**Kick-off: mobile manipulator for machine tending**

Our machining customers want one vehicle that brings parts to a machine, loads it and moves on. We need a mobile base with a collaborative arm, about 300 a year.

**Vehicle**
- Drives in any direction, sideways included, and turns on the spot; at least 1.1 m/s.
- At most 1,250 mm long and 830 mm wide with the arm drawn in; at most 320 kg empty.
- Clear load area of at least 600 x 600 mm, at most 360 mm above the floor, for 200 kg.
- Floors up to 5 mm out of plane across the wheels; at least 25 mm clear under the body.
- 5.5 hours between charges at a mean draw of 400 W. It charges at a dock without help.

**Arm**
- Payload 12 kg, tool included. Reach at least 1,100 mm from the shoulder's lifting axis to the flange face.
- Serves machine tables 900 to 1,100 mm high, 500 mm in from the vehicle's side, and its own load area out to the far edge. In both cases the flange points down, 150 mm above the surface.
- Tool flange to ISO 9409-1-50-4-M6, with an eight-pin M8 socket giving 24 V, 1.5 A and RS-485.
- No loose cables along the arm.

**Surroundings and safety**
- IP54: coolant mist, dust and splashes.
- People walk and work beside it. It must detect them all round, and a stop button must be in reach from either side. ISO 10218-1 and ISO 3691-4 apply.
- The lower covers take a 200 N push from a shoe or knee.

Processes and suppliers are open.

The designer's answer:

**Where the arm stands**

The load area and the tables pull against each other: one wants a low, empty deck, the other a high shoulder. If the arm stands in the middle on a 230 mm deep pedestal, even the longest vehicle allowed leaves (1,250 - 230) / 2 = 510 mm each side, short of 600. So the arm goes to one end.

Standing it straight on the deck also loses. With the deck at its 360 mm limit and 280 mm from foot to shoulder axis, the shoulder is at 640 mm. Over a 1,100 mm table the wrist must be at 1,100 + 150 + 135 = 1,385 mm. Links of 590 and 540 mm then reach √(1,130² - 745²) = 850 mm, or 477 mm past the vehicle's side. I would need a longer arm and stronger joints. The controller needs a home anyway, so I put it in a narrow cabinet, 230 x 650 mm with its top 930 mm above the floor, and stand the arm on it. The shoulder rises to 1,210 mm, and the same links reach 743 mm past the side.

**Four wheels that must all grip**

A differential drive can't go sideways. Steered drive wheels can, but each needs a steering axis and a pause to swivel. I take four 200 mm Mecanum wheels and accept their lower grip and their need for even floor contact.

A rigid frame on a twisted floor stands on three wheels, so the front pair sits in a rocker on a 20 mm pin. It swings 1.5 degrees each way. A 5 mm twist over the 472 mm track needs 0.6 degrees.

With a free rocker, only the rear axle resists the arm's rolling moment. Two rubber springs of 450 N/mm, 120 mm either side of the pin, let the front axle help as soon as the body starts to roll. At 5 mm of twist they give 2 x 450 x 120² x 0.0106 = 137 N m, which moves 290 N from one front wheel to the other. I estimate 500 N on each when empty, so both stay loaded. Near the buffers, at 340 N m, an empty front wheel would lift. That is the price of roll stiffness.

Each wheel has a 400 W gearmotor. On a diagonal only two wheels drive, and the base is slower by √2. A 20:1 gear would turn the wheels at 750 deg/s, which is 1.31 m/s straight ahead but only 1.31 / √2 = 0.93 m/s on a diagonal, short of 1.1. So the gears are 16:1. At 937.5 deg/s the base runs at 16.4 x 0.1 = 1.64 m/s, and at 1.64 / √2 = 1.16 m/s on a diagonal. That costs a fifth of the push: each wheel gives 19.2 N m, and four push with 4 x 19.2 / 0.1 = 768 N. The loaded vehicle weighs about 500 kg, or 125 kg a wheel. With the arm out sideways one rear wheel may see about 185 kg; the wheels are rated for 200.

**A low box with a slot round it**

The chassis is laser-cut S235: a 5 mm floor plate, 6 mm rails and walls tabbed into it, and an 8 mm top frame. At 300 a year, tabs and slots replace most of the welding fixture, and changes need no tooling. The 28 kg battery lies between the rails and lifts out through the top frame. An 8 mm aluminium deck spans the 324 mm battery opening. If all 2,000 N stood mid-span on a strip 300 mm wide, the stress would be 162,000 / 3,200 = 51 MPa.

Two safety scanners must see past the body. On top they would take deck space, so I cut a waist round the base from 132 to 188 mm above the floor and hang them in opposite corners, each seeing 270 degrees. The covers therefore split into skirts below and covers above, all folded from 1.5 mm DC01. A switch strip runs round the bottom edge.

**What each arm joint must hold**

I take 17 kg of links beyond the shoulder axis, centred 0.68 m out. Stretched level, A2 holds 12 x 9.81 x 1.265 + 17 x 9.81 x 0.68 = 149 + 113 = 262 N m. Motor figures below assume 70 % gear efficiency.

| Joint | Static need, N m | Joint rating | Motor through gear | Reducer, average / peak |
|---|---|---|---|---|
| A2 | 262 | 280 | 3.8 x 120 x 0.7 = 319 | 281 / 459 |
| A3 | about 110 | 130 | 1.6 x 120 x 0.7 = 134 | 140 / 217 |
| A4 | about 29 | 38 | 0.6 x 100 x 0.7 = 42 | 64 / 107 |
| A5 | about 17 | 38 | 0.55 x 100 x 0.7 = 38.5 | 51 / 70 |

A1 carries no weight about its vertical axis, but it feels A2's moment as tilt, so it shares A2's unit. A6 shares A5's; at 38 N m it holds 12 kg 320 mm off its axis. A4 takes a size 20 reducer for its bearing: the forearm tilts it with about 90 N m, and it is rated for 187. A2's brake holds 3.5 x 120 = 420 N m, above the load and below the reducer's peak.

I could fit each motor and gear directly into its casting, but then a fault shows only in the finished arm. Instead each joint is a cartridge: strain wave reducer, frameless motor, brake, two encoders and drive board, built and tested on the bench. The next link slides over an output hub and is held by radial screws under a silicone band.

The links turn corners, so they are A356 sand castings; 300 a year doesn't justify die-casting tools. Strength doesn't set the walls: in the upper arm, 262,000 / (π x 55² x 5) is about 6 MPa. The forearm is straight, so it is a turned 6061 tube. Moulded PC-ABS caps close the openings over the drive boards.

**Power and wires**

The pack holds 51.2 x 50 = 2,560 Wh. Floor contacts charge it at the dock. The power board gives 38 A continuously: all four wheels at their rating, or the arm, but not every motor at once.

Supply and data run from board to board through the hollow joint shafts. The arm's feed leaves the cabinet roof through a gland and enters the foot under a sheet hood. Cables from base to cabinet pass a split foam seal.

**Building and mending it**

Weld and coat the frames. Fit rocker, gearmotors and wheels, then battery, drives, liners and scanners. Bolt down the cabinet frame and fit its panel, skin and lid. The arm is built from the foot up on a stand, run, hoisted on whole and held by four M10 screws. Covers, deck and mat close the base.

The battery comes out from above, once mat, deck and straps are off. A wheel comes out sideways over the floor plate's sill, but only after covers, skirt bracket and liner are off. That is slow, and I accept it for an unbroken edge on the floor plate.

**Check against the brief**

- Any direction: met. Turning on the spot: met, as the four rollers on the floor lie in a diamond. 1.1 m/s: met with the arm drawn in, 1.64 m/s straight ahead and sideways and 1.16 m/s on a diagonal.
- Size: met, 1,122 x 746 mm over switch strip and stop buttons, and about 1,133 mm long with the hand as drawn.
- Mass: met by estimate. I budgeted 260 kg; the pieces add up to about 285.
- Load area: met, 744 x 670 mm with cut front corners, 320 mm high. 200 kg: met with the arm drawn in and the load centred, at about 125 kg a wheel on average. Not shown with the arm out sideways on a flat floor, where my estimate of 185 kg is too near the rated 200. Missed with the arm out sideways on a 5 mm twist: the springs' 290 N add 30 kg, and a rear wheel rated for 200 kg sees about 215. A load well to one side has the same effect. With these wheels the arm must stay further in and the load near the middle. For full reach and a load to one side, wheels and gearmotor bearings must be rated above 215 kg; how far above has to be worked out.
- Floor: 5 mm twist met by estimate, with the arm drawn in; clearance met, 29 mm under the floor camera's two studs and 30 mm elsewhere.
- 5.5 hours: met on paper with a new pack, using 2,200 Wh, or 86 % of it. Missed once the pack has aged to 80 %, or 2,048 Wh: it must grow to 2,200 / 0.8 = 2,750 Wh, or be replaced sooner. Docking: contacts fitted, to be tested.
- 12 kg: met at the 1,100 mm asked for, with the load's centre at the flange face: A2 holds at most 129 + 113 = 242 of its 280 N m. At full stretch A2 has only 18 N m spare, so long grippers need a lower payload. That margin rests on my guess of the links' mass, which must be summed from the pieces before release.
- Reach: met, 1,265 mm. Tables: met, 743 mm in at the worse height.
- Load area's far edge: met; its corners are 909 mm from A1, and the arm reaches 954. The strip beside the cabinet is to be tested.
- Flange and socket: met, four M6 on a 50 mm circle, and eight pins with 24 V, 1.5 A and RS-485. No loose cables: met.
- IP54: missed. The base is open at the wheels and relies on sealed units, and some sheet seams lie metal on metal. Not all units are sealed: the light boards, the cameras, their plugs and those of battery and buttons must be too, and the cabinet's bare seams need gaskets. Which sealed cameras and plugs fit in these places, and how the gaskets run, has to be worked out; then the whole vehicle must be tested.
- Detection all round: two scanners of 270 degrees in opposite corners, to be tested. Stop buttons: met, one on each long side and two on the cabinet. Both standards: to be tested. Torque is judged from motor current, so contacts lighter than the gears' friction go unseen. That force must be measured, and any joint that can exceed the limits of ISO/TS 15066 needs a torque sensor. Until then the scanners must bring the arm to rest before anyone comes within its reach, and where a machine hides people from them, a guard must keep those people out of reach. The arm joints have no hard stops; encoders and controller limit them. Whether those limits are safe enough for ISO 10218-1 has to be worked out; if not, the joints need stops.
- 200 N push: to be tested.

**Still open**

The model that follows doesn't have these changes yet:
- Holding up release: contact force, wheel rating, sealing, battery size, link mass, joint limits.

design.py (build123d, millimetres) builds the pieces and their assembly, and ends with product, the parts list, where each made piece names the folder of its shop programs. Its other words: bodies: what moves as one, the first standing still; joins: how the copies of a body hold; joints: a tree, each at 0 in the pose drawn; stops: copies that meet at the end of a range; couples: gears, screws, belts and cables; rolls: how it runs on the floor; order: each copy with the way it comes from, and how far; show: about six seconds of the product at work; along: threaded on before the wire is fixed; bends: pressed aside as the other moves; carries: the load of its use; yearly: how many are made in a year; spec: the ratings, loads, sizes and flows of such a product; drives: what moves each axis; tools: tool points with their payload; harnesses: wires and cables with their ends, holds and runs, cut to length. Part 1 of 5:

FILE: design.py
"""Mobile manipulator: a Mecanum base with a load deck, a controller cabinet and a six-axis collaborative arm for 12 kg."""

import math
from collections import defaultdict, namedtuple
from dataclasses import dataclass

from build123d import *


# ---- Base, outside. The deck end (-x) is the front; most pieces repeat after a half turn about z.
HALF_L, HALF_W, CORNER = 550, 360, 72
CLEARANCE, WAIST_LOW, WAIST_HIGH, BEVEL_Z, DECK_Z = 30, 132, 188, 290, 320
WAIST_DEPTH, BEVEL_IN, BEVEL_ANGLE, BEVEL_LENGTH = 74, 24, 39, 36
SKIN, SKIN_R, GAP = 1.5, 1.5, 0.5  # cover sheet, its inside radius, half a seam
SEAM_X, SEAM_SCREW, SKIRT_SCREW_Z, COVER_SCREW_Z = 366, 15, 52, 276
STAY_SCREW_X, STAY_SCREW_Z = 7, (107, 119)
LENS, LIGHT_Z, LIGHT_BOARD, LIGHT_POSTS, LIGHT_POST = (98, 26, 2), 274, (90, 22), 78, 8
CAMERA, WINDOW, CAMERA_HOLES, CAMERA_POST = (90, 25, 27), (80, 21), 45, 45
END_CAMERA_Z, SIDE_CAMERA_Z = 205, 109
STOP_X, STOP_Z, CUP_D, CUP_DEPTH = -414, 242, 50, 9
BUTTON_Y, BUTTON_Z = -215, 237
PANEL_HOLE = 22.3  # IEC 60947-5-1 mounting hole
SCANNER, SCANNER_TOP, SCANNER_HOLES = (-490, 298), 240, 40
LINER_TOP, LINER_FOOT, SCANNER_GAP, SHIELD = 222, 22, 52, (42, 54)
MAT, MARKER, MARKER_AT = 2, (50, 80), (-402, -27)
EDGE, STRIP_LEAD = 8, 100  # section of the switch strip, and where its lead leaves
STRIP_RAIL, STRIP_RAIL_R, LEAD_GAP = 4, 4, 8  # the flat bar behind it, its inside radius, and the gap for the lead
SKIRT_LOW = CLEARANCE + EDGE + GAP  # the skirts come off over the strip and its lead

# ---- Chassis and running gear
PLATE, WEB, BRACKET, DECK, FRAME = 5, 6, 3, 8, 8
FLOOR_Z = CLEARANCE + PLATE
FRAME_TOP = DECK_Z - MAT - DECK
FRAME_Z, NOSE_IN = FRAME_TOP - FRAME, 18.5
RAIL_Y, END_WALL_X, BAY_X = 172, 443.5, (-296.5, 217)
TAB, RAIL_TABS, WALL_TABS = 30, (-200, 0, 180), (-80, 80)
WHEEL_X, WHEEL_Y, WHEEL_R, WHEEL_WIDTH = 370, 236, 100, 84
ARCH, ARCH_SILL = 168, 22  # a wheel is drawn off its flange and lifted out over the sill
ROLLERS, ROLLER_R, ROLLER_LENGTH, ROLLER_AXLE = 8, 20, 90, 10
GEAR_PILOT, GEAR_PCD, WHEEL_PCD = 100, 112, 50
ROCKER_LENGTH, ROCKER_LOW, ROCK = 141, 50, 1.5
PIVOT_Z, PIVOT_D, PIVOT_TUBE, PIVOT_BORE, BUSH_D = 170, 20, 36, 24, 25
BUFFER_AT, BUFFER = (-431, 115), (20, 12)
SPRING, SPRING_Y, SPRING_PAD = (50, 30, 27), 120, 54  # the rocker's rubber springs: across, free and fitted
BATTERY, BATTERY_X, STRAP_X, STRAP_SCREW_Y = (380, 260, 180), -40, (-130, 50), 150
STRAP_WIDTH, STRAP_PAD, CHOCK = 40, (4, 2.7), (40, 12)  # the pad free and squeezed
DRIVE, DRIVE_AT, DRIVE_HOLES = (150, 100, 38), (-165, 120), (164, 70)
CONTACTS_X, CONTACTS_HOLES, CODE_CAMERA_X, CODE_CAMERA_HOLES = -260, 136, 184, 116
CODE_POST, CODE_OPENING, CODE_PANE = 70, (54, 86), (62, 100, 2)  # the lens is 102 above the floor and sees 76 x 120 of it
SCANNER_BRACKET_Z = 275
DECK_SCREWS = [(x, y) for x in (-470, -130, 195) for y in (-305, 305)]
CABINET_SCREWS = [(x, y) for x in (250, 335, 420) for y in (-220, 220)]
LIFTING_POINTS = [(x, y) for x in (-482, 482) for y in (-215, 215)]
LIFT_THREAD, LIFT_BOSS, LIFT_COLLAR = 12, 30, (38, 6)  # for eye bolts DIN 580 M12, 340 kg each
SIDE_LINER_SCREWS, END_LINER_SCREWS = (-465, -150, 150, 465), (-200, 0, 200)

# ---- Cabinet
CAB_FRONT, CAB_REAR, CAB_Y, CAB_LOW, CAB_TOP = 220, 450, 325, DECK_Z - MAT, 930
SLOPE_X, SLOPE_ANGLE, SLOPE_LENGTH, SLOPE_Y, BACK_TOP = 384, 35, 77, 205, 882
TOP_STOP_Y, TOP_STOP_DOWN, WING_SCREW = 297, 47, (362, 298)
PENDANT_Y = 236  # its socket, on the far slope
PANEL, PANEL_R, PANEL_X, PANEL_Z = (189, 500), 15, 338, 608
PANEL_SCREWS = [(x, z) for x in (-71, 71) for z in (-232, -5, 226)]
LOUVRE, LOUVRES, LOUVRE_PITCH, LOUVRE_Z = (110, 12, 5), 5, 19, 178
HATCH, HATCH_Z, LOCK_Z, LOCK = (156, 178), -115, -39, (12, 10.5, 10, 15)  # the lock's thread, flats, length and head
HATCH_OPENING = (HATCH[0] + 2, HATCH[1] + 5)
SENSOR, SENSOR_Y, SENSOR_Z, SENSOR_HOLES = (38, 88), 280, 425, 76
RADIO, RADIO_AT, RADIO_SCREWS = (58, 124, 68), (264, -246), (-48, 36)
HOOD_WIDTH, HOOD_HEIGHT, HOOD_TOP_END, HOOD_FOOT_END = 110, 122, 238, 295
HOOD_SCREWS = {-1: (128, 268), 1: (128, 180)}  # along its front and its rear flange
# Frame and electrics
POST, POST_WALL, POST_X, POST_Y, BRACE_Z = 40, 3, (246, 419.5), 180, 680
ARM_PLATE, HEAD_PLATE = (220, 400, 20), 8
HEAD_Z = CAB_TOP - ARM_PLATE[2] - HEAD_PLATE
HEAD_X = (CAB_FRONT + CAB_REAR) / 2
HEAD_SCREWS = [(x, y) for x in (-88, 88) for y in (-130, 130)]
LID_SCREWS = [(x, y) for x in (-95, 95) for y in (-170, 170)]
GLAND_Y, GLAND, DOWEL_HOLE = 232, 16, 12.5
GASKET = (4, 3)  # foam, free and squeezed; the skin stands as far off each side of the welded frame
FOOT_GROOVE, FOOT_GASKET = (202, 4, 2), (200, 206, 3)  # the groove's middle circle, width and depth; the ring's bore, outside and thickness
SIDE_Y, SIDE_TOP, SLOT = CAB_Y - SKIN - GASKET[1], 884, (10, 5)
SKIN_SCREW_Y, BACK_SCREW_Y, RETURN_Y, BACK_SCREW_Z = 309, 284, 298, (350, 600, 850)
BACK_OPENING, SILL, SILL_TOP = 544, 12, BACK_TOP + 3
SLOPE_GASKET, SLOPE_LIP = (10, 3), 1  # foam under a slope's lower edge: width and thickness, and how far it stands out
FAN, FAN_DEPTH, FAN_HOLES, GUARD, FILTER = 92, 25, 82.5, 1.6, 10
SERVICE_DEPTH, SERVICE_WIDTH, OPENING_Z, INLET_Z, PANEL_LAP = 48, 128, (-198, -30.5), -165, 7
HINGE_Z, HINGE_DEPTH, HINGE_PIN, HINGE_NECK = -223, 11, (6, 10), (29, 36)
BACKPLATE, BACKPLATE_Z, BACKPLATE_SCREWS = (310, 540), 610, (280, 510)
CONTROLLER, CONTROLLER_AT, CONTROLLER_HOLES = (270, 150, 80), (0, 160), (286, 120)
POWER_BOARD, POWER_BOARD_AT, POWER_BOARD_HOLES, POWER_POST = (240, 110), (0, -40), (113, 100), 10
CONVERTER, CONVERTER_AT, CONVERTER_HOLES = (110, 80, 40), (-80, -190), 124
TIE_BAR, TIE_BAR_AT, TIE_BAR_HOLES, TIE_PITCH = (306, 16), (0, -120), 292, 8
CONTACTOR_AT, CONTACTOR_HOLES = [(45, -190), (110, -190)], 54
RISER_X, RISER_WINDOW, CABLE_SEAL = 355, (44, 284), (34, 308, 10)
# Each cable between base and cabinet: its place across, and its diameter.
RISERS = {"Wheel drive 1": (-128, 7), "Front camera": (-112, 4), "Left camera": (-96, 4), "End 1": (-80, 6), "Scanner 2": (-56, 5.5), "End 2": (-24, 6), "Rear camera": (-8, 4),
          "Code camera": (8, 4), "Battery": (24, 12), "Battery data": (64, 5.5), "Right camera": (88, 4), "Scanner 1": (112, 5.5), "Wheel drive 2": (128, 7)}

# ---- Arm
ARM_X, FOOT_HEIGHT, FOOT_R, FOOT_PCD, FOOT_SEAT, FOOT_ENTRY_Z = 341, 155, 98, 176, 12, 45
SHOULDER_RISE, SHOULDER_OFFSET, UPPER_ARM, FOREARM = 125, 100, 590, 540
ELBOW_NECK, WRIST_NECK, WRIST_OFFSET, HAND_NECK, HAND_DROP, FLANGE_DROP = 105, 65, 146, 62, 66, 135
POSE_A1, POSE_UPPER_ARM, POSE_FOREARM = 14, 29, -51.5
WALL, BAND, CAP_LAND, EASE = 4, 1, 6, 0.5  # cast wall, cover band, cap seat, lead-in
TUBE_WALL, TOOL_D, BAND_GRIP = 6, 76, 0.3
ARM_SOCKET, SOCKET_MOUTH = 25, 20  # the M23 socket's M25 x 1.5 thread, and its height
SOCKET_SEAT, SOCKET_BOSS = (32, 79.5), (38, 81)  # each across, and from A1
ZERO_MARK = (8, 2.4, 8)  # mastering dimple beside the A2 seam: across, deep, and from the seam
CAP_WALL, CAP_SKIRT, DRAFT, GROOVE, GROOVE_Z = 2.5, CAP_LAND + 3, 0.02, (1.15, 2), -3  # caps, and depth and width of their O-rings' grooves
# Ribs through each link: a point on the inside of its bend, one on the outside, and half the width.
SHOULDER_RIBS = [
    (75, -133, -75, -133, 75), (75, -120, -75, -120, 75), (75, -106, -75, -103, 75), (75, -90, -92, -62, 79),
    (76, -82, -120, -5, 82), (78, -77, -110, 64, 83), (82, -75, -45, 82, 82), (87, -75, 25, 76, 78),
    (93, -75, 72, 75, 75), (100, -75, 93, 75, 75), (108, -75, 108, 75, 75)]
UPPER_ARM_RIBS = [
    (75, -8, -75, -8, 75), (75, 6, -75, 6, 75), (75, 20, -75, 24, 75), (76, 34, -90, 60, 84), (82, 45, -88, 122, 88),
    (93, 51, -30, 168, 84), (114, 54, 55, 178, 74), (156, 56, 140, 176, 66), (235, 56, 235, 171, 61),
    (330, 53, 330, 167, 59), (425, 49, 425, 164, 58), (488, 45, 515, 170, 60), (519, 39, 597, 192, 64),
    (529, 32, 664, 164, 66), (532, 22, 661, 90, 64), (532, 13, 649, 36, 59), (532, 3, 648, 9, 58), (532, -8, 648, -8, 58)]
ELBOW_RIBS = [
    (58, 108, -58, 108, 58), (58, 95, -58, 95, 58), (58, 82, -58, 82, 58), (54, 74, -54, 74, 54), (45, 67, -44, 65, 45),
    (46, 57, -50, 43, 52), (52, 50, -68, 5, 63), (57, 47, -66, -55, 67), (63, 45, -12, -88, 66), (71, 45, 45, -68, 57),
    (83, 45, 76, -46, 46), (97, 45, 97, -45, 45), (113, 45, 113, -45, 45)]
WRIST_RIBS = [
    (-94, 45, -94, -45, 45), (-72, 45, -68, -45, 45), (-56, 45, -38, -45, 45), (-46, 46, 3, -59, 48),
    (-43, 49, 60, -58, 50), (-41, 53, 67, -3, 48), (-40, 61, 50, 44, 43), (-40, 74, 40, 72, 40), (-40, 92, 40, 92, 40)]
# Rings through the leaning last housing: height, lean, radius and tilt.
HAND_RINGS = [(-74, 0, 40, 0), (-58, 0, 40.5, 0), (-30, 2, 44.5, 3), (0, 5, 48, 8), (30, 10, 48.5, 14), (56, 17, 45.5, 19), (84, 28, 41, 22)]
HAND_CAP, HAND_BLEND = (83, 7), 8
FLANGE_D, FLANGE_RECESS, FLANGE_PCD, FLANGE_PIN, FLANGE_WALL = 63, 31.5, 50, 6, 16  # ISO 9409-1-50-4-M6
TOOL_SOCKET_Z = 38
TOOL_BOARD, TOOL_BOARD_HOLES, TOOL_POST, TIE_POST = (36, 50), 42, 6, 25
BOARD = 1.6
PITCH = {2.5: 0.45, 3: 0.5, 4: 0.7, 5: 0.8, 6: 1, 8: 1.25, 10: 1.5, 12: 1.75}
CLEAR = {2.5: 2.9, 3: 3.4, 4: 4.5, 5: 5.5, 6: 6.6, 8: 9, 10: 11}
CLINCH = {3: (4.2, 6.3, 1.5), 4: (5.4, 7.9, 2), 5: (6.4, 8.7, 2)}  # hole, body and height of a self-clinching nut
OUTPUT_Z, HUB_Z = 3, 1  # reducer's output face and the hub's underside, from the seam
TIE_ANGLE, LEAD_ANGLE = 15, 60  # first motor housing screw and the way of the motor leads
RING, READ_GAP, WAVE = 5, 1.4, 1.5  # an encoder ring, its face's height over the board, and the wave washer as fitted
PLATE_POST, RETAINER, NOSE, TUBE_TOP = 8, 2, 5, 1.5  # retaining plate and its posts, the cable guide's nose, the hollow shaft's stop
TAIL_BEARING = 4  # width of the hollow shaft's ball bearing
SEAL, SEAL_GRIP = (4.5, 4), 0.3  # section of a joint's shaft seal, and its lip's interference
LEG_ANGLES = (138, 98, 15)  # the three half bridges of a drive board
BRIDGE, BRIDGE_R, BRIDGE_STEPS, BRIDGE_SCREWS = 12, (19.5, 36.5, 43, 49.5), (7, 19, 22.3), 6  # heat bridge: width, radii, heights, screws apart
GAP_PAD, IMPRINT = (22, 11, 3), (5.5, 0.8)
PIN, PIN_Z, PIN_ANGLE = (3, 10), 5, 180  # the dowels that clock hubs and links
SLOT_RUN, SLOT_PLAY, SOLE_SLOT = 1, 0.03, 11  # a dowel's play along its slot and across it (E9), and that slot's depth in the foot


@dataclass(frozen=True)
class Train:
    """What turns with a joint's motor, and what stands behind it. z runs from the seam toward the output."""
    name: str
    screw: float
    gear_end: float
    socket: float
    tube: float
    rotor_bore: float
    stack: float
    winding: float
    bearing: tuple  # name, bore, outside, width
    brake: tuple  # outside, length, bolt circle, screw length
    ring: float
    tracks: tuple  # reader chip, pole length of the 32 master pairs, and the radius midway between master and nonius track
    guide: float
    post: float
    post_pcd: float
    board: float

    input_d = property(lambda t: t.tube + 10)
    input_z = property(lambda t: t.gear_end - 10.5)
    rotor_z = property(lambda t: t.input_z - 2.5)
    stack_end = property(lambda t: t.rotor_z - t.stack)
    wall_z = property(lambda t: t.stack_end - t.winding - 1)
    rear_z = property(lambda t: t.wall_z - 2 - t.bearing[3])
    bearing_z = property(lambda t: t.rear_z + WAVE)
    board_z = property(lambda t: t.rear_z - t.post)
    motor_ring_z = property(lambda t: t.board_z + READ_GAP)
    shaft_end = property(lambda t: t.motor_ring_z + 1)
    output_ring_z = property(lambda t: t.board_z - BOARD - READ_GAP)
    plate_z = property(lambda t: t.board_z - BOARD - PLATE_POST)
    plate_back = property(lambda t: t.plate_z - RETAINER)
    guide_z = property(lambda t: t.plate_z + 1.2)
    tube_end = property(lambda t: t.guide_z - TAIL_BEARING)
    guide_floor = property(lambda t: t.tube_end - 0.8)
    nose_z = property(lambda t: t.tube_end - 2)
    journal = property(lambda t: t.tube - 1)
    tail = property(lambda t: (t.journal, t.journal + 6, TAIL_BEARING))
    guide_seat = property(lambda t: t.tail[1] + 3)
    flats = property(lambda t: t.bearing[1] - 2.5)


@dataclass(frozen=True)
class Size:
    """One size of arm joint: seam, strain wave unit, motor and output hub."""
    name: int
    train: Train
    ratio: int
    seam_r: float
    screw: float
    count: int
    flange: tuple  # outside, thickness, bolt circle, screw length
    body: float
    seat_z: float
    output: tuple  # outside, bolt circle, screw length
    hub: tuple  # outside, top, pocket
    radial: tuple  # the link's screws: thread, length, number
    stator: tuple  # outside, bore
    tie: tuple  # motor housing screws: thread, length
    brake: str

    tie_pcd = property(lambda s: (s.body + s.stator[0]) / 2 - 0.2)
    radial_z = property(lambda s: (HUB_Z + s.hub[1]) / 2)
    rim = property(lambda s: (s.hub[0] - s.hub[2]) / 2)
    tapped_through = property(lambda s: s is S20)  # its rim is too thin for blind holes
    dowel = property(lambda s: circle_of(s.output[1], 1, 180 / s.count))
    band_width = property(lambda s: s.hub[1] + 1)
    seal_d = property(lambda s: s.flange[0] + 1)
    land_d = property(lambda s: s.seal_d - 2 * SEAL[0])
    bridges = property(lambda s: LEG_ANGLES if s is S32 else ())
    web_z = property(lambda s: OUTPUT_Z + s.screw + 1)
    lead_r = property(lambda s: s.stator[0] / 2 - 3.5)
    lead_hole = property(lambda s: 9 if s.train is LARGE else 6)


# Joint insides
LARGE = Train("large", screw=3, gear_end=-49, socket=38, tube=19, rotor_bore=36, stack=25, winding=5,
              bearing=(6805, 25, 37, 7), brake=(70, 18, 61, 20), ring=35, tracks=("iC-MU150", 1.5, 13.5), guide=8, post=25, post_pcd=77, board=85)
SMALL = Train("small", screw=2.5, gear_end=-36, socket=32, tube=13, rotor_bore=24, stack=18, winding=4,
              bearing=(6804, 20, 32, 7), brake=(46, 12, 39.5, 12), ring=30, tracks=("iC-MU", 1.28, 11.25), guide=6.5, post=20, post_pcd=53, board=59.5)
S32 = Size(32, LARGE, ratio=120, seam_r=75, screw=5, count=12, flange=(138, 11, 126, 20), body=115, seat_z=-21,
           output=(97, 72, 12), hub=(137, 15, 102), radial=(5, 16, 16), stator=(100, 70), tie=(4, 60), brake="large")
S25 = Size(25, LARGE, ratio=120, seam_r=58, screw=4, count=12, flange=(107, 9, 96, 16), body=86, seat_z=-19,
           output=(72, 57, 12), hub=(105, 13, 78), radial=(4, 12, 12), stator=(70, 50), tie=(4, 60), brake="medium")
S20 = Size(20, SMALL, ratio=100, seam_r=45, screw=3, count=12, flange=(83, 8, 77, 14), body=70, seat_z=-17,
           output=(67, 52, 10), hub=(80, 21, 60), radial=(4, 10, 12), stator=(60, 40), tie=(2.5, 50), brake="small")
S17 = Size(17, SMALL, ratio=100, seam_r=40, screw=3, count=8, flange=(73, 6, 67, 12), body=60, seat_z=-14,
           output=(50, 40, 10), hub=(72, 11, 49), radial=(3, 10, 12), stator=(50, 34), tie=(2.5, 50), brake="small")
BRAKES = {"large": (LARGE, 3.5, 300), "medium": (LARGE, 1.8, 280), "small": (SMALL, 0.7, 90)}  # train, N m, grams: none passes its reducer's peak
HUB_PLAY = 0.04  # the middle of H7/g6

# A machined opening of a link: "drive" takes a joint's reducer, "hub" slides over its output hub, "cap" takes a cap of that bore.
Port = namedtuple("Port", "kind x y angle size")
FOOT_PORTS = [Port("sole", 0, 0, 270, S32), Port("drive", 0, FOOT_HEIGHT, 90, S32)]
SHOULDER_PORTS = [Port("hub", 0, -SHOULDER_RISE, 270, S32), Port("drive", SHOULDER_OFFSET, 0, 0, S32), Port("cap", -76, 16, 155, 100)]
UPPER_ARM_PORTS = [Port("hub", 0, 0, 270, S32), Port("drive", UPPER_ARM, 0, 270, S25), Port("cap", 606, 148, 62, 88)]
ELBOW_PORTS = [Port("hub", 0, SHOULDER_OFFSET, 90, S25), Port("drive", ELBOW_NECK, 0, 0, S20), Port("cap", -15, -42, 245, 90)]
WRIST_PORTS = [Port("spigot", -WRIST_NECK, 0, 180, S20), Port("drive", 0, WRIST_OFFSET - HAND_NECK, 90, S17), Port("cap", 13, -32, 288, 74)]
HAND_PORTS = [Port("hub", -HAND_NECK, 0, 180, S17), Port("drive", 0, -HAND_DROP, 270, S17), Port("cap", 25, 76.5, 68, 64)]

UP = (Align.CENTER, Align.CENTER, Align.MIN)
DOWN = (Align.CENTER, Align.CENTER, Align.MAX)


# ======================================================================== Features

def eased(points, by=EASE):
    """A closed (r, z) outline with every outside square corner chamfered."""
    ring = [Vector(*p) for p in points]
    sense = sum(a.cross(b).Z for a, b in zip(ring, ring[1:] + ring[:1]))
    out = []
    for before, here, after in zip(ring[-1:] + ring, ring, ring[1:] + ring[:1]):
        come, go = here - before, after - here
        turn = come.normalized().cross(go.normalized()).Z
        size = min(by, 0.6 * come.length, 0.6 * go.length)
        if turn * sense > 0 and abs(turn) > 0.99 and here.X > 0:
            out += [here - come.normalized() * size, here + go.normalized() * size]
        else:
            out.append(here)
    return [(round(p.X, 4), round(p.Y, 4)) for p in out]


def outline(points):
    return Face(Wire.make_polygon([Vector(*p) for p in points]))


def spin(points, on=Plane.XY, mode=Mode.ADD):
    """Revolves an (r, z) outline about the plane's normal."""
    revolve(on.location * Plane.XZ.location * outline(points), Axis(on.origin, on.z_dir), mode=mode)


def ring(bore, outside, z0, z1):
    return [(bore / 2, z0), (outside / 2, z0), (outside / 2, z1), (bore / 2, z1)]


def circle_of(pcd, count, start=0):
    turns = [math.radians(start + 360 * k / count) for k in range(count)]
    return [(pcd / 2 * math.cos(a), pcd / 2 * math.sin(a)) for a in turns]


def corners_of(size, at=(0, 0)):
    return [(at[0] + i * size[0] / 2, at[1] + j * size[1] / 2) for i in (-1, 1) for j in (-1, 1)]


def pair(dx, dy, at=(0, 0)):
    return [(at[0] + i * dx / 2, at[1] + i * dy / 2) for i in (-1, 1)]


def spots(on, points):
    """Places on a plane, with z out of the metal."""
    return [on.location * Pos(*p) for p in points]


def outward(angle, r, z):
    return Rot(0, 0, angle) * Pos(r, 0, z) * Rot(0, 90, 0)


def radial(s, r, z):
    return [outward(360 * (k + 0.5) / s.radial[2], r, z) for k in range(s.radial[2])]


def clock_pin(s, angle=PIN_ANGLE):
    """The outer end of the radial dowel that enters a slot in the link's mouth."""
    return outward(angle, s.seam_r - BAND - 0.5, PIN_Z)


def level(z):
    return Plane.XY.offset(z)


def under(z, points):
    return [Pos(x, y, z) * Rot(180, 0, 0) for x, y in points]


def drill(places, d, depth):
    with Locations(*places):
        Cylinder(d / 2, depth, align=DOWN, mode=Mode.SUBTRACT)


def tap_blind(places, d, depth):
    drill(places, d, depth)
    drill(places, d - PITCH[d], depth + 3 * PITCH[d])


def dowel_slot(on, at, d, depth):
    """It points at the plane's origin, so its dowel clocks the piece and leaves the centring to a pilot or to the other dowel."""
    with BuildSketch(on) as slot, Locations(at):
        SlotCenterToCenter(SLOT_RUN, d + SLOT_PLAY, rotation=math.degrees(math.atan2(at[1], at[0])))
    extrude(slot.sketch, -depth, mode=Mode.SUBTRACT)


def countersink(places, d, depth):
    drill(places, CLEAR[d], depth)
    with Locations(*places), Locations((0, 0, 0.3)):
        Cone(d / 2, 1.12 * d + 0.3, 0.62 * d + 0.3, align=DOWN, mode=Mode.SUBTRACT)


def strip(points, t, r):
    """The section of a bent sheet: its right-hand face runs through the points, r is the inside radius."""
    line = [Vector(*p) for p in points]
    lefts = [Vector(0, 0, 1).cross(b - a).normalized() for a, b in zip(line, line[1:])]
    other = [p + (a + b) * (t / (1 + a.dot(b))) for p, a, b in zip(line, lefts[:1] + lefts, lefts + lefts[-1:])]
    face = Face(Wire.make_polygon(line + other[::-1]))
    for p, q, a, b in zip(line[1:], other[1:], lefts, lefts[1:]):
        for corner, radius in zip((p, q), (r + t, r) if a.cross(b).Z > 0 else (r, r + t)):
            face = face.fillet_2d(radius, [face.vertices().sort_by_distance(corner)[0]])
    return face


def fold(at, out, inward, width, angle, length, trim=(0, 0), notch=0):
    """An edge flange of cover sheet. at: the middle of the edge, on the inside face. Gives the plane of the flange's inside face."""
    edge = Plane(at, x_dir=Vector(out).cross(Vector(inward)), z_dir=inward)
    section = edge.location * Plane.XZ.location * outline([(-width / 2, 0), (width / 2, 0), (width / 2, -SKIN), (-width / 2, -SKIN)])
    revolve(section, Axis(edge.origin + edge.z_dir * SKIN_R, edge.x_dir), angle)
    leg = Plane(edge.location * Pos(0, 0, SKIN_R) * Rot(angle, 0, 0) * Pos(0, 0, -SKIN_R))
    tip = [(width / 2 - trim[1], length), *[(0, length - notch)] * bool(notch), (trim[0] - width / 2, length)]
    extrude(leg.location * outline([(-width / 2, 0), (width / 2, 0), *tip]), SKIN, dir=-leg.z_dir)
    return leg


# ======================================================================== Arm links

def blended(ribs, steps=3):
    """Ribs and their rates of change along a cubic B-spline that the given ribs control."""
    mirrored = lambda a, b: [2 * u - v for u, v in zip(a, b)]
    control = [mirrored(ribs[0], ribs[1]), *ribs, mirrored(ribs[-1], ribs[-2])]
    for i in range((len(ribs) - 1) * steps + 1):
        k = min(i // steps, len(ribs) - 2)
        t = i / steps - k
        value = ((1 - t) ** 3, 3 * t ** 3 - 6 * t * t + 4, -3 * t ** 3 + 3 * t * t + 3 * t + 1, t ** 3)
        rate = (-(1 - t) ** 2, 3 * t * t - 4 * t, -3 * t * t + 2 * t + 1, t * t)
        yield [[sum(w * rib[j] for w, rib in zip(weights, control[k:k + 4])) / 6 for j in range(5)] for weights in (value, rate)]


def lofted(ribs, wall=0):
    """A link's smooth body, symmetric about XY; with a wall, the room inside it."""
    arches = []
    for (ax, ay, bx, by, half), (dax, day, dbx, dby, dhalf) in blended(ribs):
        a, b, run = Vector(ax, ay), Vector(bx, by), Vector(dax + dbx, day + dby)
        inset = math.copysign(wall, run.cross(b - a).Z)
        a += Vector(-day, dax).normalized() * inset
        b -= Vector(-dby, dbx).normalized() * inset
        rise = Vector(0, 0, half - wall * math.hypot(1, 2 * dhalf / run.length))
        points = [(a + b) / 2 + (a - b) / 2 * math.cos(k * math.pi / 8) + rise * math.sin(k * math.pi / 8) for k in range(9)]
        arches.append(Edge.make_spline(points, [rise * (math.pi / 8), rise * (-math.pi / 8)], parameters=list(range(9)), scale=False))
    top = Shell.make_loft([Wire([arch]) for arch in arches]).face()
    ends = [Face(Wire([arch, arch.mirror(Plane.XY)])) for arch in (arches[0], arches[-1])]
    return Solid(Shell([top, top.mirror(Plane.XY), *ends]))


def hand_body(wall=0):
    with BuildPart() as body:
        for height, lean, r, tilt in HAND_RINGS:
            with BuildSketch(Plane(Pos(lean, height) * Rot(0, 0, -tilt) * Rot(-90, 0, 0))):
                Circle(r - wall)
        loft()
        with BuildSketch(Plane.YZ):
            Circle(S17.seam_r - wall)
        extrude(amount=-HAND_NECK - 8)
        if not wall:
            fillet(body.edges(Select.NEW), HAND_BLEND)
    return body.part


def foot_body(wall=0):
    r = S32.seam_r - wall
    with BuildPart() as body:
        with BuildSketch():
            with BuildLine():
                if wall:
                    Polyline((0, -8), (r, -8), (r, FOOT_HEIGHT + 8), (0, FOOT_HEIGHT + 8), close=True)
                else:
                    Polyline((FOOT_R, FOOT_SEAT + 2), (FOOT_R, -8), (0, -8), (0, FOOT_HEIGHT + 8), (r, FOOT_HEIGHT + 8), (r, 40))
                    TangentArc((r, 40), (FOOT_R, FOOT_SEAT + 2), tangent=(0, -1))
            make_face()
        revolve(axis=Axis.Y)
        if not wall:
            boss, top = SOCKET_BOSS[0] / 2, SOCKET_BOSS[1] - SOCKET_SEAT[1]
            spin([(0, top), (boss, top), (boss + 2, top - 12), (0, top - 12)], Plane(foot_entry()))
    return body.part


def port_plane(port):
    """z points out of the link."""
    c, s = math.cos(math.radians(port.angle)), math.sin(math.radians(port.angle))
    return Plane((port.x, port.y, 0), x_dir=(-s, c, 0), z_dir=(c, s, 0))


def port_steps(port):
    """A port's end face, its bores from the mouth inward and its outside steps, each as (radius, floor)."""
    s = port.size
    if port.kind == "cap":
        return 0, [(s / 2, -CAP_LAND - 1.5)], []
    return {"drive": (0, [(s.seal_d / 2, s.seat_z), (s.body / 2, s.seat_z - 3 * s.screw - 3)], []),
            "hub": (-GAP, [(s.hub[0] / 2, -s.hub[1]), (s.hub[0] / 2 - 3, -s.hub[1] - 4)], [(s.seam_r - BAND, -s.band_width)]),
            "spigot": (s.hub[1], [(s.hub[0] / 2 - 7, -5)], [((s.hub[0] - HUB_PLAY) / 2, 0)]),
            "sole": (0, [(s.seam_r - 7, -FOOT_SEAT)], [])}[port.kind]


def port_reach(port):
    """The radius within which a port is faced."""
    return 0.95 * port.size if port.kind == "cap" else (FOOT_R if port.kind == "sole" else port.size.seam_r) + 6


def cored(room, ports):
    """The room inside a link, less the collar of each port."""
    with BuildPart() as core:
        add(room)
        for port in ports:
            spin(ring(0, 2 * port_reach(port), port_steps(port)[1][-1][1], 60), port_plane(port), Mode.SUBTRACT)
    return core.part


def port_screws(port):
    s = port.size
    places = radial(s, s.seam_r - BAND, -s.radial_z) if port.kind == "hub" else radial(s, s.hub[0] / 2, s.radial_z)
    return [port_plane(port).location * p for p in places]


def spigot_pin(port):
    return port_plane(port).location * clock_pin(port.size, 0)


def machine(port):
    on, s, reach = port_plane(port), port.size, port_reach(port)
    face, bores, steps = port_steps(port)
    inside, outside, top = [], [], face
    for r, floor in bores:
        inside += [(r + EASE, top), (r, top - EASE), (r, floor - 0.3 * (floor == bores[-1][1]))]
        top = floor
    top = face
    for r, floor in steps:
        outside += [(r - EASE, top), (r, top - EASE), (r, floor)]
        top = floor
    spin([(0, inside[-1][1]), *inside[::-1], *outside, (reach, top), (reach, 60), (0, 60)], on, Mode.SUBTRACT)
    if port.kind == "drive":
        tap_blind(spots(on.offset(s.seat_z), circle_of(s.flange[2], s.count)), s.screw, 2 * s.screw + 1)
    elif port.kind == "hub":
        countersink(port_screws(port), s.radial[0], 7)
        with Locations(on.location * Pos(-s.seam_r, 0)):
            Box(20, PIN[0], 2 * PIN_Z + PIN[0] + 1, mode=Mode.SUBTRACT)
    elif port.kind == "spigot":
        drill(port_screws(port), s.radial[0], 9)
        drill([spigot_pin(port)], PIN[0], PIN[1] + 2)
    elif port.kind == "cap":
        spin(ring(0, s + 2 * GROOVE[0], GROOVE_Z - GROOVE[1] / 2, GROOVE_Z + GROOVE[1] / 2), on, Mode.SUBTRACT)
        spin(ring(0, s + 2 * GROOVE[0], -CAP_LAND - 2 * GROOVE[1], -CAP_LAND), on, Mode.SUBTRACT)  # the edge that the beads catch


def link(body, room, ports):
    with BuildPart() as casting:
        add(body)
        add(cored(room, ports), mode=Mode.SUBTRACT)
        for port in ports:
            machine(port)
    return casting.part


def foot_entry():
    return Pos(0, FOOT_ENTRY_Z, -SOCKET_SEAT[1]) * Rot(180, 0, 0)


def make_foot():
    sole = port_plane(FOOT_PORTS[0])
    with BuildPart() as foot:
        add(link(foot_body(), foot_body(WALL + 1), FOOT_PORTS))
        drill(spots(sole, circle_of(FOOT_PCD, 4, 45)), CLEAR[10], FOOT_SEAT)
        drill(spots(sole.offset(-FOOT_SEAT), circle_of(FOOT_PCD, 4, 45)), 18, 30)
        drill(spots(sole, circle_of(FOOT_PCD, 2)), 6, 30)  # dowels
        dowel_slot(sole, circle_of(FOOT_PCD, 2)[1], 6, SOLE_SLOT)
        drill([foot_entry() * Pos(0, 0, 4)], SOCKET_SEAT[0], 4)
        drill([foot_entry()], ARM_SOCKET, 14)
    return foot.part


def zero_mark():
    return Pos(SHOULDER_OFFSET - ZERO_MARK[2], 0, -S32.seam_r) * Rot(180, 0, 0)


def make_shoulder():
    with BuildPart() as shoulder:
        add(link(lofted(SHOULDER_RIBS), lofted(SHOULDER_RIBS, WALL), SHOULDER_PORTS))
        spin([(0, -ZERO_MARK[1]), ZERO_MARK[:2], (0, ZERO_MARK[1])], Plane(zero_mark()), Mode.SUBTRACT)
    return shoulder.part


def make_upper_arm():
    return link(lofted(UPPER_ARM_RIBS), lofted(UPPER_ARM_RIBS, WALL + 1), UPPER_ARM_PORTS)


def make_elbow():
    return link(lofted(ELBOW_RIBS), lofted(ELBOW_RIBS, WALL), ELBOW_PORTS)


def make_wrist_housing():
    return link(lofted(WRIST_RIBS), lofted(WRIST_RIBS, WALL), WRIST_PORTS)


def make_hand_housing():
    return link(hand_body(), hand_body(WALL), HAND_PORTS)


FOREARM_TUBE = FOREARM - ELBOW_NECK - WRIST_NECK


def socket_end(s):
    """The end of a turned link that slides over a hub, from its bore round to its outside."""
    bore, r = s.hub[0] / 2, s.seam_r - BAND
    return [(bore, s.hub[1]), (bore, GAP), (r, GAP), (r, s.band_width)]


def clock_slot(s, z=0):
    with BuildSketch(Plane(outward(PIN_ANGLE, s.seam_r, z))) as slot:
        SlotCenterToCenter(2 * PIN_Z + 1, PIN[0])
    extrude(slot.sketch, s.hub[0] / 2 - s.seam_r - 0.5, mode=Mode.SUBTRACT)


def forearm_profile():
    half = [(S20.seam_r - TUBE_WALL, S20.hub[1]), *socket_end(S20), (S20.seam_r, S20.band_width)]
    return eased(half + [(r, FOREARM_TUBE - z) for r, z in half[::-1]], 0.3)


def forearm_holes():
    return [p for z in (S20.radial_z, FOREARM_TUBE - S20.radial_z) for p in radial(S20, S20.seam_r - BAND, z)]


def make_forearm():
    with BuildPart() as tube:
        spin(forearm_profile())
        countersink(forearm_holes(), S20.radial[0], 5)
        for z in (0, FOREARM_TUBE):
            clock_slot(S20, z)
    return tube.part


FLANGE_Z = FLANGE_DROP - HAND_DROP
TOOL_SOCKET = Rot(0, 0, 180) * Pos(TOOL_D / 2 - 1, 0, TOOL_SOCKET_Z) * Rot(0, 90, 0)
TOOL_BOARD_POSTS = under(FLANGE_Z - FLANGE_WALL, pair(0, TOOL_BOARD_HOLES))


def tool_flange_profile():
    rim, r, floor = FLANGE_D / 2 - 0.01, TOOL_D / 2, FLANGE_Z - FLANGE_WALL
    return eased([(0, floor), (r - 6, floor), (r - 6, S17.hub[1]), *socket_end(S17), (r, S17.band_width), (r, FLANGE_Z - 10), (r - 3, FLANGE_Z - 7),
                  (rim, FLANGE_Z - 7), (rim, FLANGE_Z), (FLANGE_RECESS / 2, FLANGE_Z), (FLANGE_RECESS / 2, FLANGE_Z - 6), (0, FLANGE_Z - 6)])


def make_tool_flange():
    with BuildPart() as flange:
        spin(tool_flange_profile())
        countersink(radial(S17, S17.seam_r - BAND, S17.radial_z), S17.radial[0], 5)
        clock_slot(S17)
        tap_blind(spots(level(FLANGE_Z), circle_of(FLANGE_PCD, 4, 45)), 6, 9)
        drill(spots(level(FLANGE_Z), circle_of(FLANGE_PCD, 1)), FLANGE_PIN, 8)
        drill([TOOL_SOCKET * Pos(0, 0, 2)], 14, 2)
        drill([TOOL_SOCKET], 10, 7)
        tap_blind(TOOL_BOARD_POSTS, 3, 7)
    return flange.part


def make_tool_board():
    with BuildPart() as board:
        with BuildSketch():
            Rectangle(*TOOL_BOARD)
            holes(pair(0, TOOL_BOARD_HOLES), 3.2)
        extrude(amount=BOARD)
    return board.part


def cap_on(dome, hollow, bore):
    """A moulded cap. Its drafted skirt passes the port's O-ring, and two beads with 45 degree backs snap behind the land."""
    r, tip, top = bore / 2, -CAP_SKIRT, 60
    with BuildPart() as skirt:
        spin([(r - 1, -CAP_LAND), (r - 0.15, -CAP_LAND), (r + 0.35, -CAP_LAND - 0.5), (r + 0.35, -CAP_LAND - 1), (r - 0.5, tip), (r - 1, tip)])
        Box(r, 2 * bore, top, mode=Mode.INTERSECT)
        spin([(r + 0.4 + DRAFT * top, top), (r + 0.4, 0), (r - 0.02, 0), (r - 0.15, -CAP_LAND), (r - 0.5, tip), (r - 1.3, tip), (r - 1.3 - DRAFT * (top - tip), top)])
        add(dome + Cylinder(bore, top, align=DOWN, mode=Mode.PRIVATE), mode=Mode.INTERSECT)
    with BuildPart() as cap:
        add(dome)
        add(hollow, mode=Mode.SUBTRACT)
        add(skirt.part)
    return cap.part


def dome(ribs, port, wall=0):
    """The part of a link's body that lies beyond its cap port."""
    with BuildPart() as crown:
        add(port_plane(port).location.inverse() * lofted(ribs, wall))
        spin(ring(0, 2 * port_reach(port), 0, 60), mode=Mode.INTERSECT)
    return crown.part


def dome_cap(ribs, port):
    return cap_on(dome(ribs, port), dome(ribs, port, CAP_WALL), port.size)


def make_shoulder_cap():
    return dome_cap(SHOULDER_RIBS, SHOULDER_PORTS[2])


def make_upper_arm_cap():
    return dome_cap(UPPER_ARM_RIBS, UPPER_ARM_PORTS[2])


def make_elbow_cap():
    return dome_cap(ELBOW_RIBS, ELBOW_PORTS[2])


def make_wrist_cap():
    return dome_cap(WRIST_RIBS, WRIST_PORTS[2])


def hand_dome(wall=0):
    with BuildPart() as crown:
        with BuildSketch():
            Circle(HAND_CAP[0] / 2 - wall)
        extrude(amount=HAND_CAP[1] - wall, taper=1)
        fillet(crown.edges().sort_by(Axis.Z)[-1], 4 - wall)
    return crown.part


def make_hand_cap():
    return cap_on(hand_dome(), hand_dome(CAP_WALL), HAND_PORTS[2].size)


# ======================================================================== Arm joints, made pieces

BRIDGE_HOLES = pair(0, BRIDGE_SCREWS, (sum(BRIDGE_R[2:]) / 2, 0))


def bridge_screws(s):
    return [Rot(0, 0, angle) * p for angle in s.bridges for p in under(s.train.rear_z, BRIDGE_HOLES)]


def make_heat_bridge():
    """Reaches over the brake, and leads the heat of two transistors and a shunt into the motor housing."""
    (tip, inner, outer, heel), (ear, reach, top) = BRIDGE_R, BRIDGE_STEPS
    with BuildPart() as bridge:
        with BuildSketch(Plane.XZ):
            Polygon((inner, 0), (inner, -reach), (tip, -reach), (tip, -top), (outer, -top), (outer, -ear), (heel, -ear), (heel, 0), align=None)
        extrude(amount=BRIDGE / 2, both=True)
        drill(spots(level(0), BRIDGE_HOLES), CLEAR[2.5], ear)
    return bridge.part


def motor_housing_profile(s):
    """The bearing's seat runs through: the reducer locates the shaft, and the rear bearing floats."""
    t, stator, seat = s.train, s.stator[0] / 2, s.train.bearing[2] / 2
    return eased([(stator + 0.02, t.gear_end), (s.body / 2 - 0.1, t.gear_end), (s.body / 2 - 0.1, t.rear_z), (seat, t.rear_z), (seat, t.wall_z),
                  (stator - 1, t.wall_z), (stator - 1, t.stack_end), (stator + 0.02, t.stack_end)], 0.3)


def motor_housing(s):
    t = s.train
    with BuildPart() as can:
        spin(motor_housing_profile(s))
        drill(under(t.rear_z, circle_of(s.tie_pcd, 4, TIE_ANGLE)), CLEAR[s.tie[0]], t.gear_end - t.rear_z)
        drill(under(t.rear_z, circle_of(t.brake[2], 3)), t.screw, t.wall_z - t.rear_z)
        tap_blind(under(t.rear_z, circle_of(t.post_pcd, 3)), t.screw, t.wall_z - t.rear_z)
        if s.bridges:
            drill(bridge_screws(s), 2.5, t.wall_z - t.rear_z)
        r = s.lead_hole / 2
        spin([(0, t.rear_z), (r, t.rear_z), (r, t.wall_z + 1), (0, t.wall_z + 1 + 0.6 * r)], Plane(Rot(0, 0, LEAD_ANGLE) * Pos(s.lead_r, 0)), Mode.SUBTRACT)
    return can.part


def make_motor_housing_32():
    return motor_housing(S32)


def make_motor_housing_25():
    return motor_housing(S25)


def make_motor_housing_20():
    return motor_housing(S20)


def make_motor_housing_17():
    return motor_housing(S17)


def output_hub_profile(s):
    """Its skirt is the land of the joint's seal, with a slow lead-in for the lip."""
    outside, top, pocket = s.hub
    bore, pilot, inner, land, end = s.train.tube / 2 + 2, s.output[0] / 2, s.body / 2 + GAP, s.land_d / 2, -SEAL[1]
    return eased([(bore, OUTPUT_Z), (pilot, OUTPUT_Z), (pilot, HUB_Z), (inner, HUB_Z), (inner, end), (land - EASE, end), (land, end + 1), (land, HUB_Z),
                  ((outside - HUB_PLAY) / 2, HUB_Z), ((outside - HUB_PLAY) / 2, top), (pocket / 2, top), (pocket / 2, s.web_z), (bore, s.web_z)])


def output_hub(s):
    with BuildPart() as hub:
        spin(output_hub_profile(s))
        drill(spots(level(s.web_z), circle_of(s.output[1], s.count)), CLEAR[s.screw], s.web_z)
        screws = radial(s, s.hub[0] / 2, s.radial_z)
        if s.tapped_through:
            drill(screws, s.radial[0], s.rim + 1)
        else:
            tap_blind(screws, s.radial[0], s.radial[1] - s.radial[0] + 1)
        dowel_slot(level(s.web_z), s.dowel[0], PIN[0], s.web_z)
        drill([clock_pin(s)], PIN[0], PIN[1] + 1)
    return hub.part


def make_output_hub_32():
    return output_hub(S32)


def make_output_hub_25():
    return output_hub(S25)


def make_output_hub_20():
    return output_hub(S20)


def make_output_hub_17():
    return output_hub(S17)


def rotor_shaft_profile(t):
    """Socket for the reducer's input, bonded rotor seat, bearing seat k5, and the end for the brake's hub."""
    bore, seat, journal, shoulder = t.tube / 2 + 0.5, t.rotor_bore / 2 - 0.02, t.bearing[1] / 2, t.bearing_z + t.bearing[3]
    mouth, neck = t.gear_end - 2.5, t.rotor_bore / 2 + 1
    return eased([(bore, t.input_z), (t.input_d / 2, t.input_z), (t.input_d / 2, mouth), (t.socket / 2, mouth), (t.socket / 2, t.input_z - 1),
                  (neck, t.rotor_z), (seat, t.rotor_z), (seat, t.stack_end - 1), (journal + 1.2, t.stack_end - 1),
                  (journal + 1.2, shoulder), (journal + 0.003, shoulder), (journal + 0.003, t.rear_z), (journal - 0.52, t.rear_z - 1),
                  (journal - 0.52, t.shaft_end), (bore, t.shaft_end)], 0.3)


def input_screws(t):
    """They lie ahead of the rotor, and are open to a key once the motor housing is off."""
    return [outward(angle, t.socket / 2, t.input_z + 3.5) for angle in range(0, 360, 90)]


def rotor_shaft(t):
    with BuildPart() as shaft:
        spin(rotor_shaft_profile(t))
        countersink(input_screws(t), 3, (t.socket - t.input_d) / 2 + 1)
        with Locations(*spots(level(t.rear_z - 1), pair(0, t.flats + 4))):
            Box(t.bearing[1], 4, t.post, align=DOWN, mode=Mode.SUBTRACT)  # two flats carry the brake's torque
    return shaft.part


def make_rotor_shaft_large():
    return rotor_shaft(LARGE)


def make_rotor_shaft_small():
    return rotor_shaft(SMALL)

def hollow_shaft_profile(t):
    """A press seat 3 longer than the tube is wide, and a journal whose shoulder sets the absolute ring's gap."""
    bore, r, seat, journal, land = t.journal / 2 - 1, t.tube / 2, t.journal / 2 + 0.02, t.journal / 2 - 0.005, TUBE_TOP - t.tube - 3
    return eased([(bore, t.tube_end), (journal, t.tube_end), (journal, t.output_ring_z), (r, t.output_ring_z), (r, land), (seat, land), (seat, TUBE_TOP), (bore, TUBE_TOP)], 0.2)


def hollow_shaft(t):
    """Pressed into the reducer's output, and floating in the tail bearing. It carries the absolute encoder's ring and keeps the wires off the rotor."""
    with BuildPart() as tube:
        spin(hollow_shaft_profile(t))
    return tube.part


def make_hollow_shaft_large():
    return hollow_shaft(LARGE)


def make_hollow_shaft_small():
    return hollow_shaft(SMALL)


def retaining_plate(t):
    """Three spokes behind the drive board, between its plugs."""
    with BuildPart() as plate:
        with BuildSketch():
            Circle(t.guide_seat / 2 + 3)
            with PolarLocations(t.post_pcd / 4, 3):
                SlotCenterToCenter(t.post_pcd / 2, t.board - t.post_pcd)
            holes([(0, 0)], t.guide_seat)
            holes(circle_of(t.post_pcd, 3), CLEAR[t.screw])
        extrude(amount=RETAINER)
    return plate.part


def make_retaining_plate_large():
    return retaining_plate(LARGE)


def make_retaining_plate_small():
    return retaining_plate(SMALL)


def cable_guide_profile(t):
    """Both seats are bonded slip fits, so nothing closes the thin bearing."""
    seat, race, bore, floor, tip = t.guide_seat / 2 - 0.02, t.tail[1] / 2 + 0.02, t.guide / 2, t.guide_floor, t.nose_z - NOSE
    return eased([(race, t.guide_z), (seat + 1.5, t.guide_z), (seat + 1.5, t.plate_z), (seat, t.plate_z), (seat, t.nose_z), (bore + 1.5, t.nose_z),
                  (bore + 1.5, tip), (bore, tip), (bore, floor), (race - 1, floor), (race - 1, t.tube_end), (race, t.tube_end)], 0.3)


def tie_hole(t):
    return outward(90, t.guide / 2 + 1.5, t.nose_z - 2)


def cable_guide(t):
    """Carries the hollow shaft's tail bearing. A tie through its nose holds the wires on the axis, clear of the turning tube."""
    with BuildPart() as guide:
        spin(cable_guide_profile(t))
        drill([tie_hole(t)], 3, t.guide + 3)
    return guide.part


def make_cable_guide_large():
    return cable_guide(LARGE)


def make_cable_guide_small():
    return cable_guide(SMALL)


def cover_band(s):
    """Stretched over the radial screws, captive between the two links, and rolled aside to reach them."""
    bore = 2 * (s.seam_r - BAND - BAND_GRIP)
    with BuildPart() as band:
        spin(ring(bore, bore + 2 * BAND, GAP, s.band_width))
    return band.part


def make_cover_band_32():
    return cover_band(S32)


def make_cover_band_25():
    return cover_band(S25)


def make_cover_band_20():
    return cover_band(S20)


def make_cover_band_17():
    return cover_band(S17)


def drive_board(t):
    with BuildPart() as board:
        with BuildSketch():
            Circle(t.board / 2)
            Circle(t.tube / 2 + 0.5, mode=Mode.SUBTRACT)
            with Locations(*circle_of(t.board, 1, -LEAD_ANGLE)):
                Circle(t.board / 10, mode=Mode.SUBTRACT)
        extrude(amount=BOARD)
        drill(spots(level(BOARD), circle_of(t.post_pcd, 3)), t.screw + 0.2, BOARD)
    return board.part


def make_drive_board_large():
    return drive_board(LARGE)


def make_drive_board_small():
    return drive_board(SMALL)


# ======================================================================== Arm joints, bought units

def make_reducer_housing(s):
    t, r, well = s.train, s.body / 2 - 0.02, s.output[0] / 2 + 0.05
    top, spigot = s.seat_z + s.flange[1], s.stator[0] / 2
    with BuildPart() as case:
        spin(eased([(t.tube / 2 + 5.05, t.gear_end - 2), (spigot, t.gear_end - 2), (spigot, t.gear_end), (r, t.gear_end), (r, s.seat_z),
                    (s.flange[0] / 2, s.seat_z), (s.flange[0] / 2, top), (r, top), (r, 0), (well, 0), (well, s.seat_z), (t.tube / 2 + 5.05, s.seat_z)]))
        spin(ring(0, s.output[0] + 5.2, s.seat_z + 1.45, s.seat_z + 6.55), mode=Mode.SUBTRACT)  # race of the crossed rollers
        drill(spots(level(top), circle_of(s.flange[2], s.count)), CLEAR[s.screw], s.flange[1])
        drill(under(t.gear_end, circle_of(s.tie_pcd, 4, TIE_ANGLE)), s.tie[0], 9)
    return case.part


def make_reducer_output(s):
    r, tube, seat = s.output[0] / 2 - 0.01, s.train.tube / 2, s.train.journal / 2
    with BuildPart() as output:
        spin(eased([(seat - 1, OUTPUT_Z), (r, OUTPUT_Z), (r, s.seat_z + 6.5), (r + 2.5, s.seat_z + 6.5), (r + 2.5, s.seat_z + 1.5), (r, s.seat_z + 1.5),
                    (r, s.seat_z + 0.3), (tube + 5.3, s.seat_z + 0.3), (tube + 5.3, s.seat_z + 3), (seat, s.seat_z + 3), (seat, TUBE_TOP), (seat - 1, TUBE_TOP)]))
        drill(spots(level(OUTPUT_Z), circle_of(s.output[1], s.count)), s.screw, 9)
        drill(spots(level(OUTPUT_Z), s.dowel), PIN[0], 2 * PIN[0])
    return output.part


def make_wave_generator(s):
    t = s.train
    with BuildPart() as shaft:
        spin(eased(ring(t.tube + 1, t.input_d - 0.02, t.input_z, s.seat_z + 2.8)))
        drill(input_screws(t), 3, t.socket / 2 - t.tube / 2)
    return shaft.part


def make_joint_seal(s):
    """A steel-backed ring. Its sprung lip faces the seam, and is drawn into the hub's land."""
    rim, lip, back = s.seal_d / 2 + 0.03, s.land_d / 2 - SEAL_GRIP, -SEAL[1]
    with BuildPart() as seal:
        spin([(rim, 0), (rim, back + EASE), (rim - EASE, back), (lip + 0.8, back), (lip + 0.8, -2.4), (lip, -1.3), (lip + 0.7, -0.5), (lip + 2, -0.5),
              (lip + 2, back + 1.2), (rim - 1.2, back + 1.2), (rim - 1.2, 0)])
    return seal.part


def make_guide_bush(t):
    """Keeps the wires off the cable guide's edge."""
    r = t.guide / 2
    with BuildPart() as bush:
        spin(eased([(r - 0.5, 0.5), (r + 1, 0.5), (r + 1, 0), (r + 0.02, 0), (r + 0.02, -1.5), (r - 0.5, -1.5)], 0.2))
    return bush.part


def make_gap_pad():
    """As it sits: the row of parts has sunk into it, and it lies on the board's copper beside them."""
    with BuildPart() as pad:
        Box(*GAP_PAD, align=DOWN)
        with Locations((0, 0, -GAP_PAD[2])):
            Box(GAP_PAD[0], *IMPRINT, align=UP, mode=Mode.SUBTRACT)
    return pad.part


def make_stator(s):
    t, (outside, bore) = s.train, s.stator
    with BuildPart() as stator:
        spin(eased(ring(bore, outside, t.stack_end, t.rotor_z), 0.4))
        for z in (t.rotor_z, t.stack_end - t.winding):
            with Locations((0, 0, z)), PolarLocations((outside + bore) / 4 + 0.3, 18, LEAD_ANGLE):
                Box((outside - bore) / 2 - 5, bore / 6.5, t.winding, align=UP)  # end windings
    return stator.part


def make_rotor(s):
    t = s.train
    with BuildPart() as rotor:
        spin(eased(ring(t.rotor_bore, s.stator[1] - 1, t.stack_end, t.rotor_z), 0.4))
        with Locations((0, 0, t.stack_end)), PolarLocations(s.stator[1] / 2, 16):
            Box(4, 0.6, t.stack, align=UP, mode=Mode.SUBTRACT)  # between the magnets
    return rotor.part


def make_bearing_ring(size, outer):
    bore, outside, width = size
    middle, edge = bore + (outside - bore) / 3 + 0.5, width / 4
    with BuildPart() as race:
        spin(eased(ring(middle, outside, 0, width) if outer else ring(bore, middle - 0.2, 0, width), 0.3))
        if outer:
            spin(ring(middle - 1.2, middle, edge, width - edge))  # the row of balls
        else:
            spin(ring(middle - 1.3, middle, edge - 0.05, width - edge + 0.05), mode=Mode.SUBTRACT)
    return race.part


def make_wave_washer(t):
    """Three waves, drawn 0.1 into the bearing and the brake that they push apart."""
    outside, leaf = t.bearing[2] - 0.5, 0.3
    with BuildPart() as washer:
        for k in range(18):
            lifts = [(WAVE - leaf) / 2 + (WAVE + 0.2 - leaf) / 2 * (1, 1, 0, -1, -1, 0)[i % 6] for i in (k, k + 1)]
            loft([Rot(0, 0, 20 * i) * Plane.XZ.location * outline(ring(outside - 5, outside, z, z + leaf)) for i, z in zip((k, k + 1), lifts)])
    return washer.part


def make_brake(t):
    outside, length, pcd, screw = t.brake
    back = t.rear_z - length
    with BuildPart() as magnet:
        spin(eased(ring(t.bearing[2] - 4, outside, back, t.rear_z)))
        spin(ring(0, pcd - 5, t.rear_z - 4.2, t.rear_z - 1.8), mode=Mode.SUBTRACT)
        drill(under(back, circle_of(pcd, 3)), CLEAR[t.screw], length)
        drill(under(back, circle_of(pcd, 3)), 2 * t.screw, length - screw + 5)
        with Locations(Rot(0, 0, LEAD_ANGLE) * Pos(pcd / 2 + 9, 0, back)):
            Box(20, outside, length, align=UP, mode=Mode.SUBTRACT)  # flat for the motor leads
    return magnet.part


def make_brake_disc(t):
    """It floats on the shaft's flats, between their shoulder and the motor's encoder ring."""
    back, front = t.motor_ring_z + RING + 0.2, t.rear_z - 1
    with BuildPart() as disc:
        spin(eased(ring(t.bearing[1] - 1, t.bearing[1] + 5, back, front), 0.3))
        with Locations(*spots(level(front), pair(0, t.flats + 2.06))):
            Box(10, 2, front - back, align=DOWN)
        spin(ring(t.bearing[1] + 3, t.brake[2] - 6, t.rear_z - 4, t.rear_z - 2))
    return disc.part


def ring_screw(t, absolute):
    """The tip of an encoder ring's set screw: on the hollow shaft, or on a flat of the rotor shaft."""
    return outward(102, t.journal / 2, t.output_ring_z - 3) if absolute else outward(90, t.flats / 2, t.motor_ring_z + 3)


def make_encoder_ring(t, absolute):
    """Two tracks of short poles on a steel hub. Their field falls tenfold with each 1.1 of distance, so under 0.5 % of it reaches the other ring's reader."""
    with BuildPart() as track:
        if absolute:
            spin(eased(ring(t.journal, t.ring, t.output_ring_z - RING, t.output_ring_z), 0.2))
        else:
            bore, lip, back = t.bearing[1] / 2 - 0.5, t.tube / 2 + 0.5, t.motor_ring_z + RING
            spin(eased([(lip, t.motor_ring_z), (t.ring / 2, t.motor_ring_z), (t.ring / 2, back), (bore, back), (bore, t.shaft_end), (lip, t.shaft_end)], 0.3))
        drill([ring_screw(t, absolute) * Pos(0, 0, 10)], 2.5, 11)
    return track.part


def make_o_ring(bore):
    with BuildPart() as seal:
        Torus(bore / 2 + 0.75, 0.75)
    return seal.part


def make_tool_socket():
    with BuildPart() as socket:
        spin([(0, -9), (5, -9), (5, 0), (6.5, 0), (6.5, 3), (4, 3), (4, -4), (2.7, -4), (2.7, 2), (0, 2)])
    return socket.part


def make_arm_socket():
    with BuildPart() as socket:
        add(make_nut(20, 27, 4))
        spin([(0, -9), (ARM_SOCKET / 2, -9), (ARM_SOCKET / 2, 0), (11.5, 0), (11.5, SOCKET_MOUTH), (10, SOCKET_MOUTH), (10, 6), (8.5, 6), (8.5, SOCKET_MOUTH), (0, SOCKET_MOUTH)])
    return socket.part


def make_cable_gland():
    with BuildPart() as gland:
        add(make_nut(12, 19, 3.5))
        spin([(5, -8), (GLAND / 2, -8), (GLAND / 2, 3.5), (7.6, 3.5), (7.6, 5.5), (10.6, 5.5), (10.6, 19), (7.6, 25), (3.2, 25), (3.2, 14), (5, 14)])
    return gland.part


# ======================================================================== Chassis and rocker
# Upright plates are drawn lying flat, with the height as y.

HALF_TURNS = (Rot(0, 0, 0), Rot(0, 0, 180))
LINER_X, LINER_Y = HALF_L - WAIST_DEPTH, HALF_W - WAIST_DEPTH
SIDE_LINER_HOLES = [(x, -LINER_Y - 12) for x in SIDE_LINER_SCREWS]
END_LINER_HOLES = [(-LINER_X - 12, y) for y in END_LINER_SCREWS]
STRAP_HOLES = [(x, y) for x in STRAP_X for y in (-STRAP_SCREW_Y, STRAP_SCREW_Y)]
BUFFER_HOLES = pair(0, 2 * BUFFER_AT[1], (BUFFER_AT[0], 0))
SKIRT_BRACKET_HOLES = pair(ARCH + 26, 0, (0, 20))
SCANNER_BRACKET_HOLES = pair(30, 0, (SCANNER[1] - 2, SCANNER_BRACKET_Z))


def plan(inset=0):
    """The base's outline, counter-clockwise from the far front corner."""
    x, y, c = HALF_L - inset, HALF_W - inset, CORNER - inset * (2 - math.sqrt(2))
    front = [(c - x, y), (-x, y - c), (-x, c - y), (c - x, -y)]
    return front + [(-a, -b) for a, b in front]


def both_ends(points):
    return points + [(-x, -y) for x, y in points]


def window(points, size, r=12):
    with Locations(*points):
        RectangleRounded(*size, r, mode=Mode.SUBTRACT)


def holes(points, d):
    with Locations(*points):
        Circle(d / 2, mode=Mode.SUBTRACT)


def tabs(places):
    with Locations(*[(x, FLOOR_Z) for x in places]):
        Rectangle(TAB, 2 * PLATE - 2)


def floor_threads():
    brackets = [(seam + x, SKIN - HALF_W + y) for seam in (-SEAM_X, SEAM_X) for x, y in SKIRT_BRACKET_HOLES]
    return {4: both_ends(SIDE_LINER_HOLES + END_LINER_HOLES + brackets) + pair(0, CODE_CAMERA_HOLES, (CODE_CAMERA_X, 0)) + pair(0, CONTACTS_HOLES, (CONTACTS_X, 0)),
            5: STRAP_HOLES + BUFFER_HOLES}
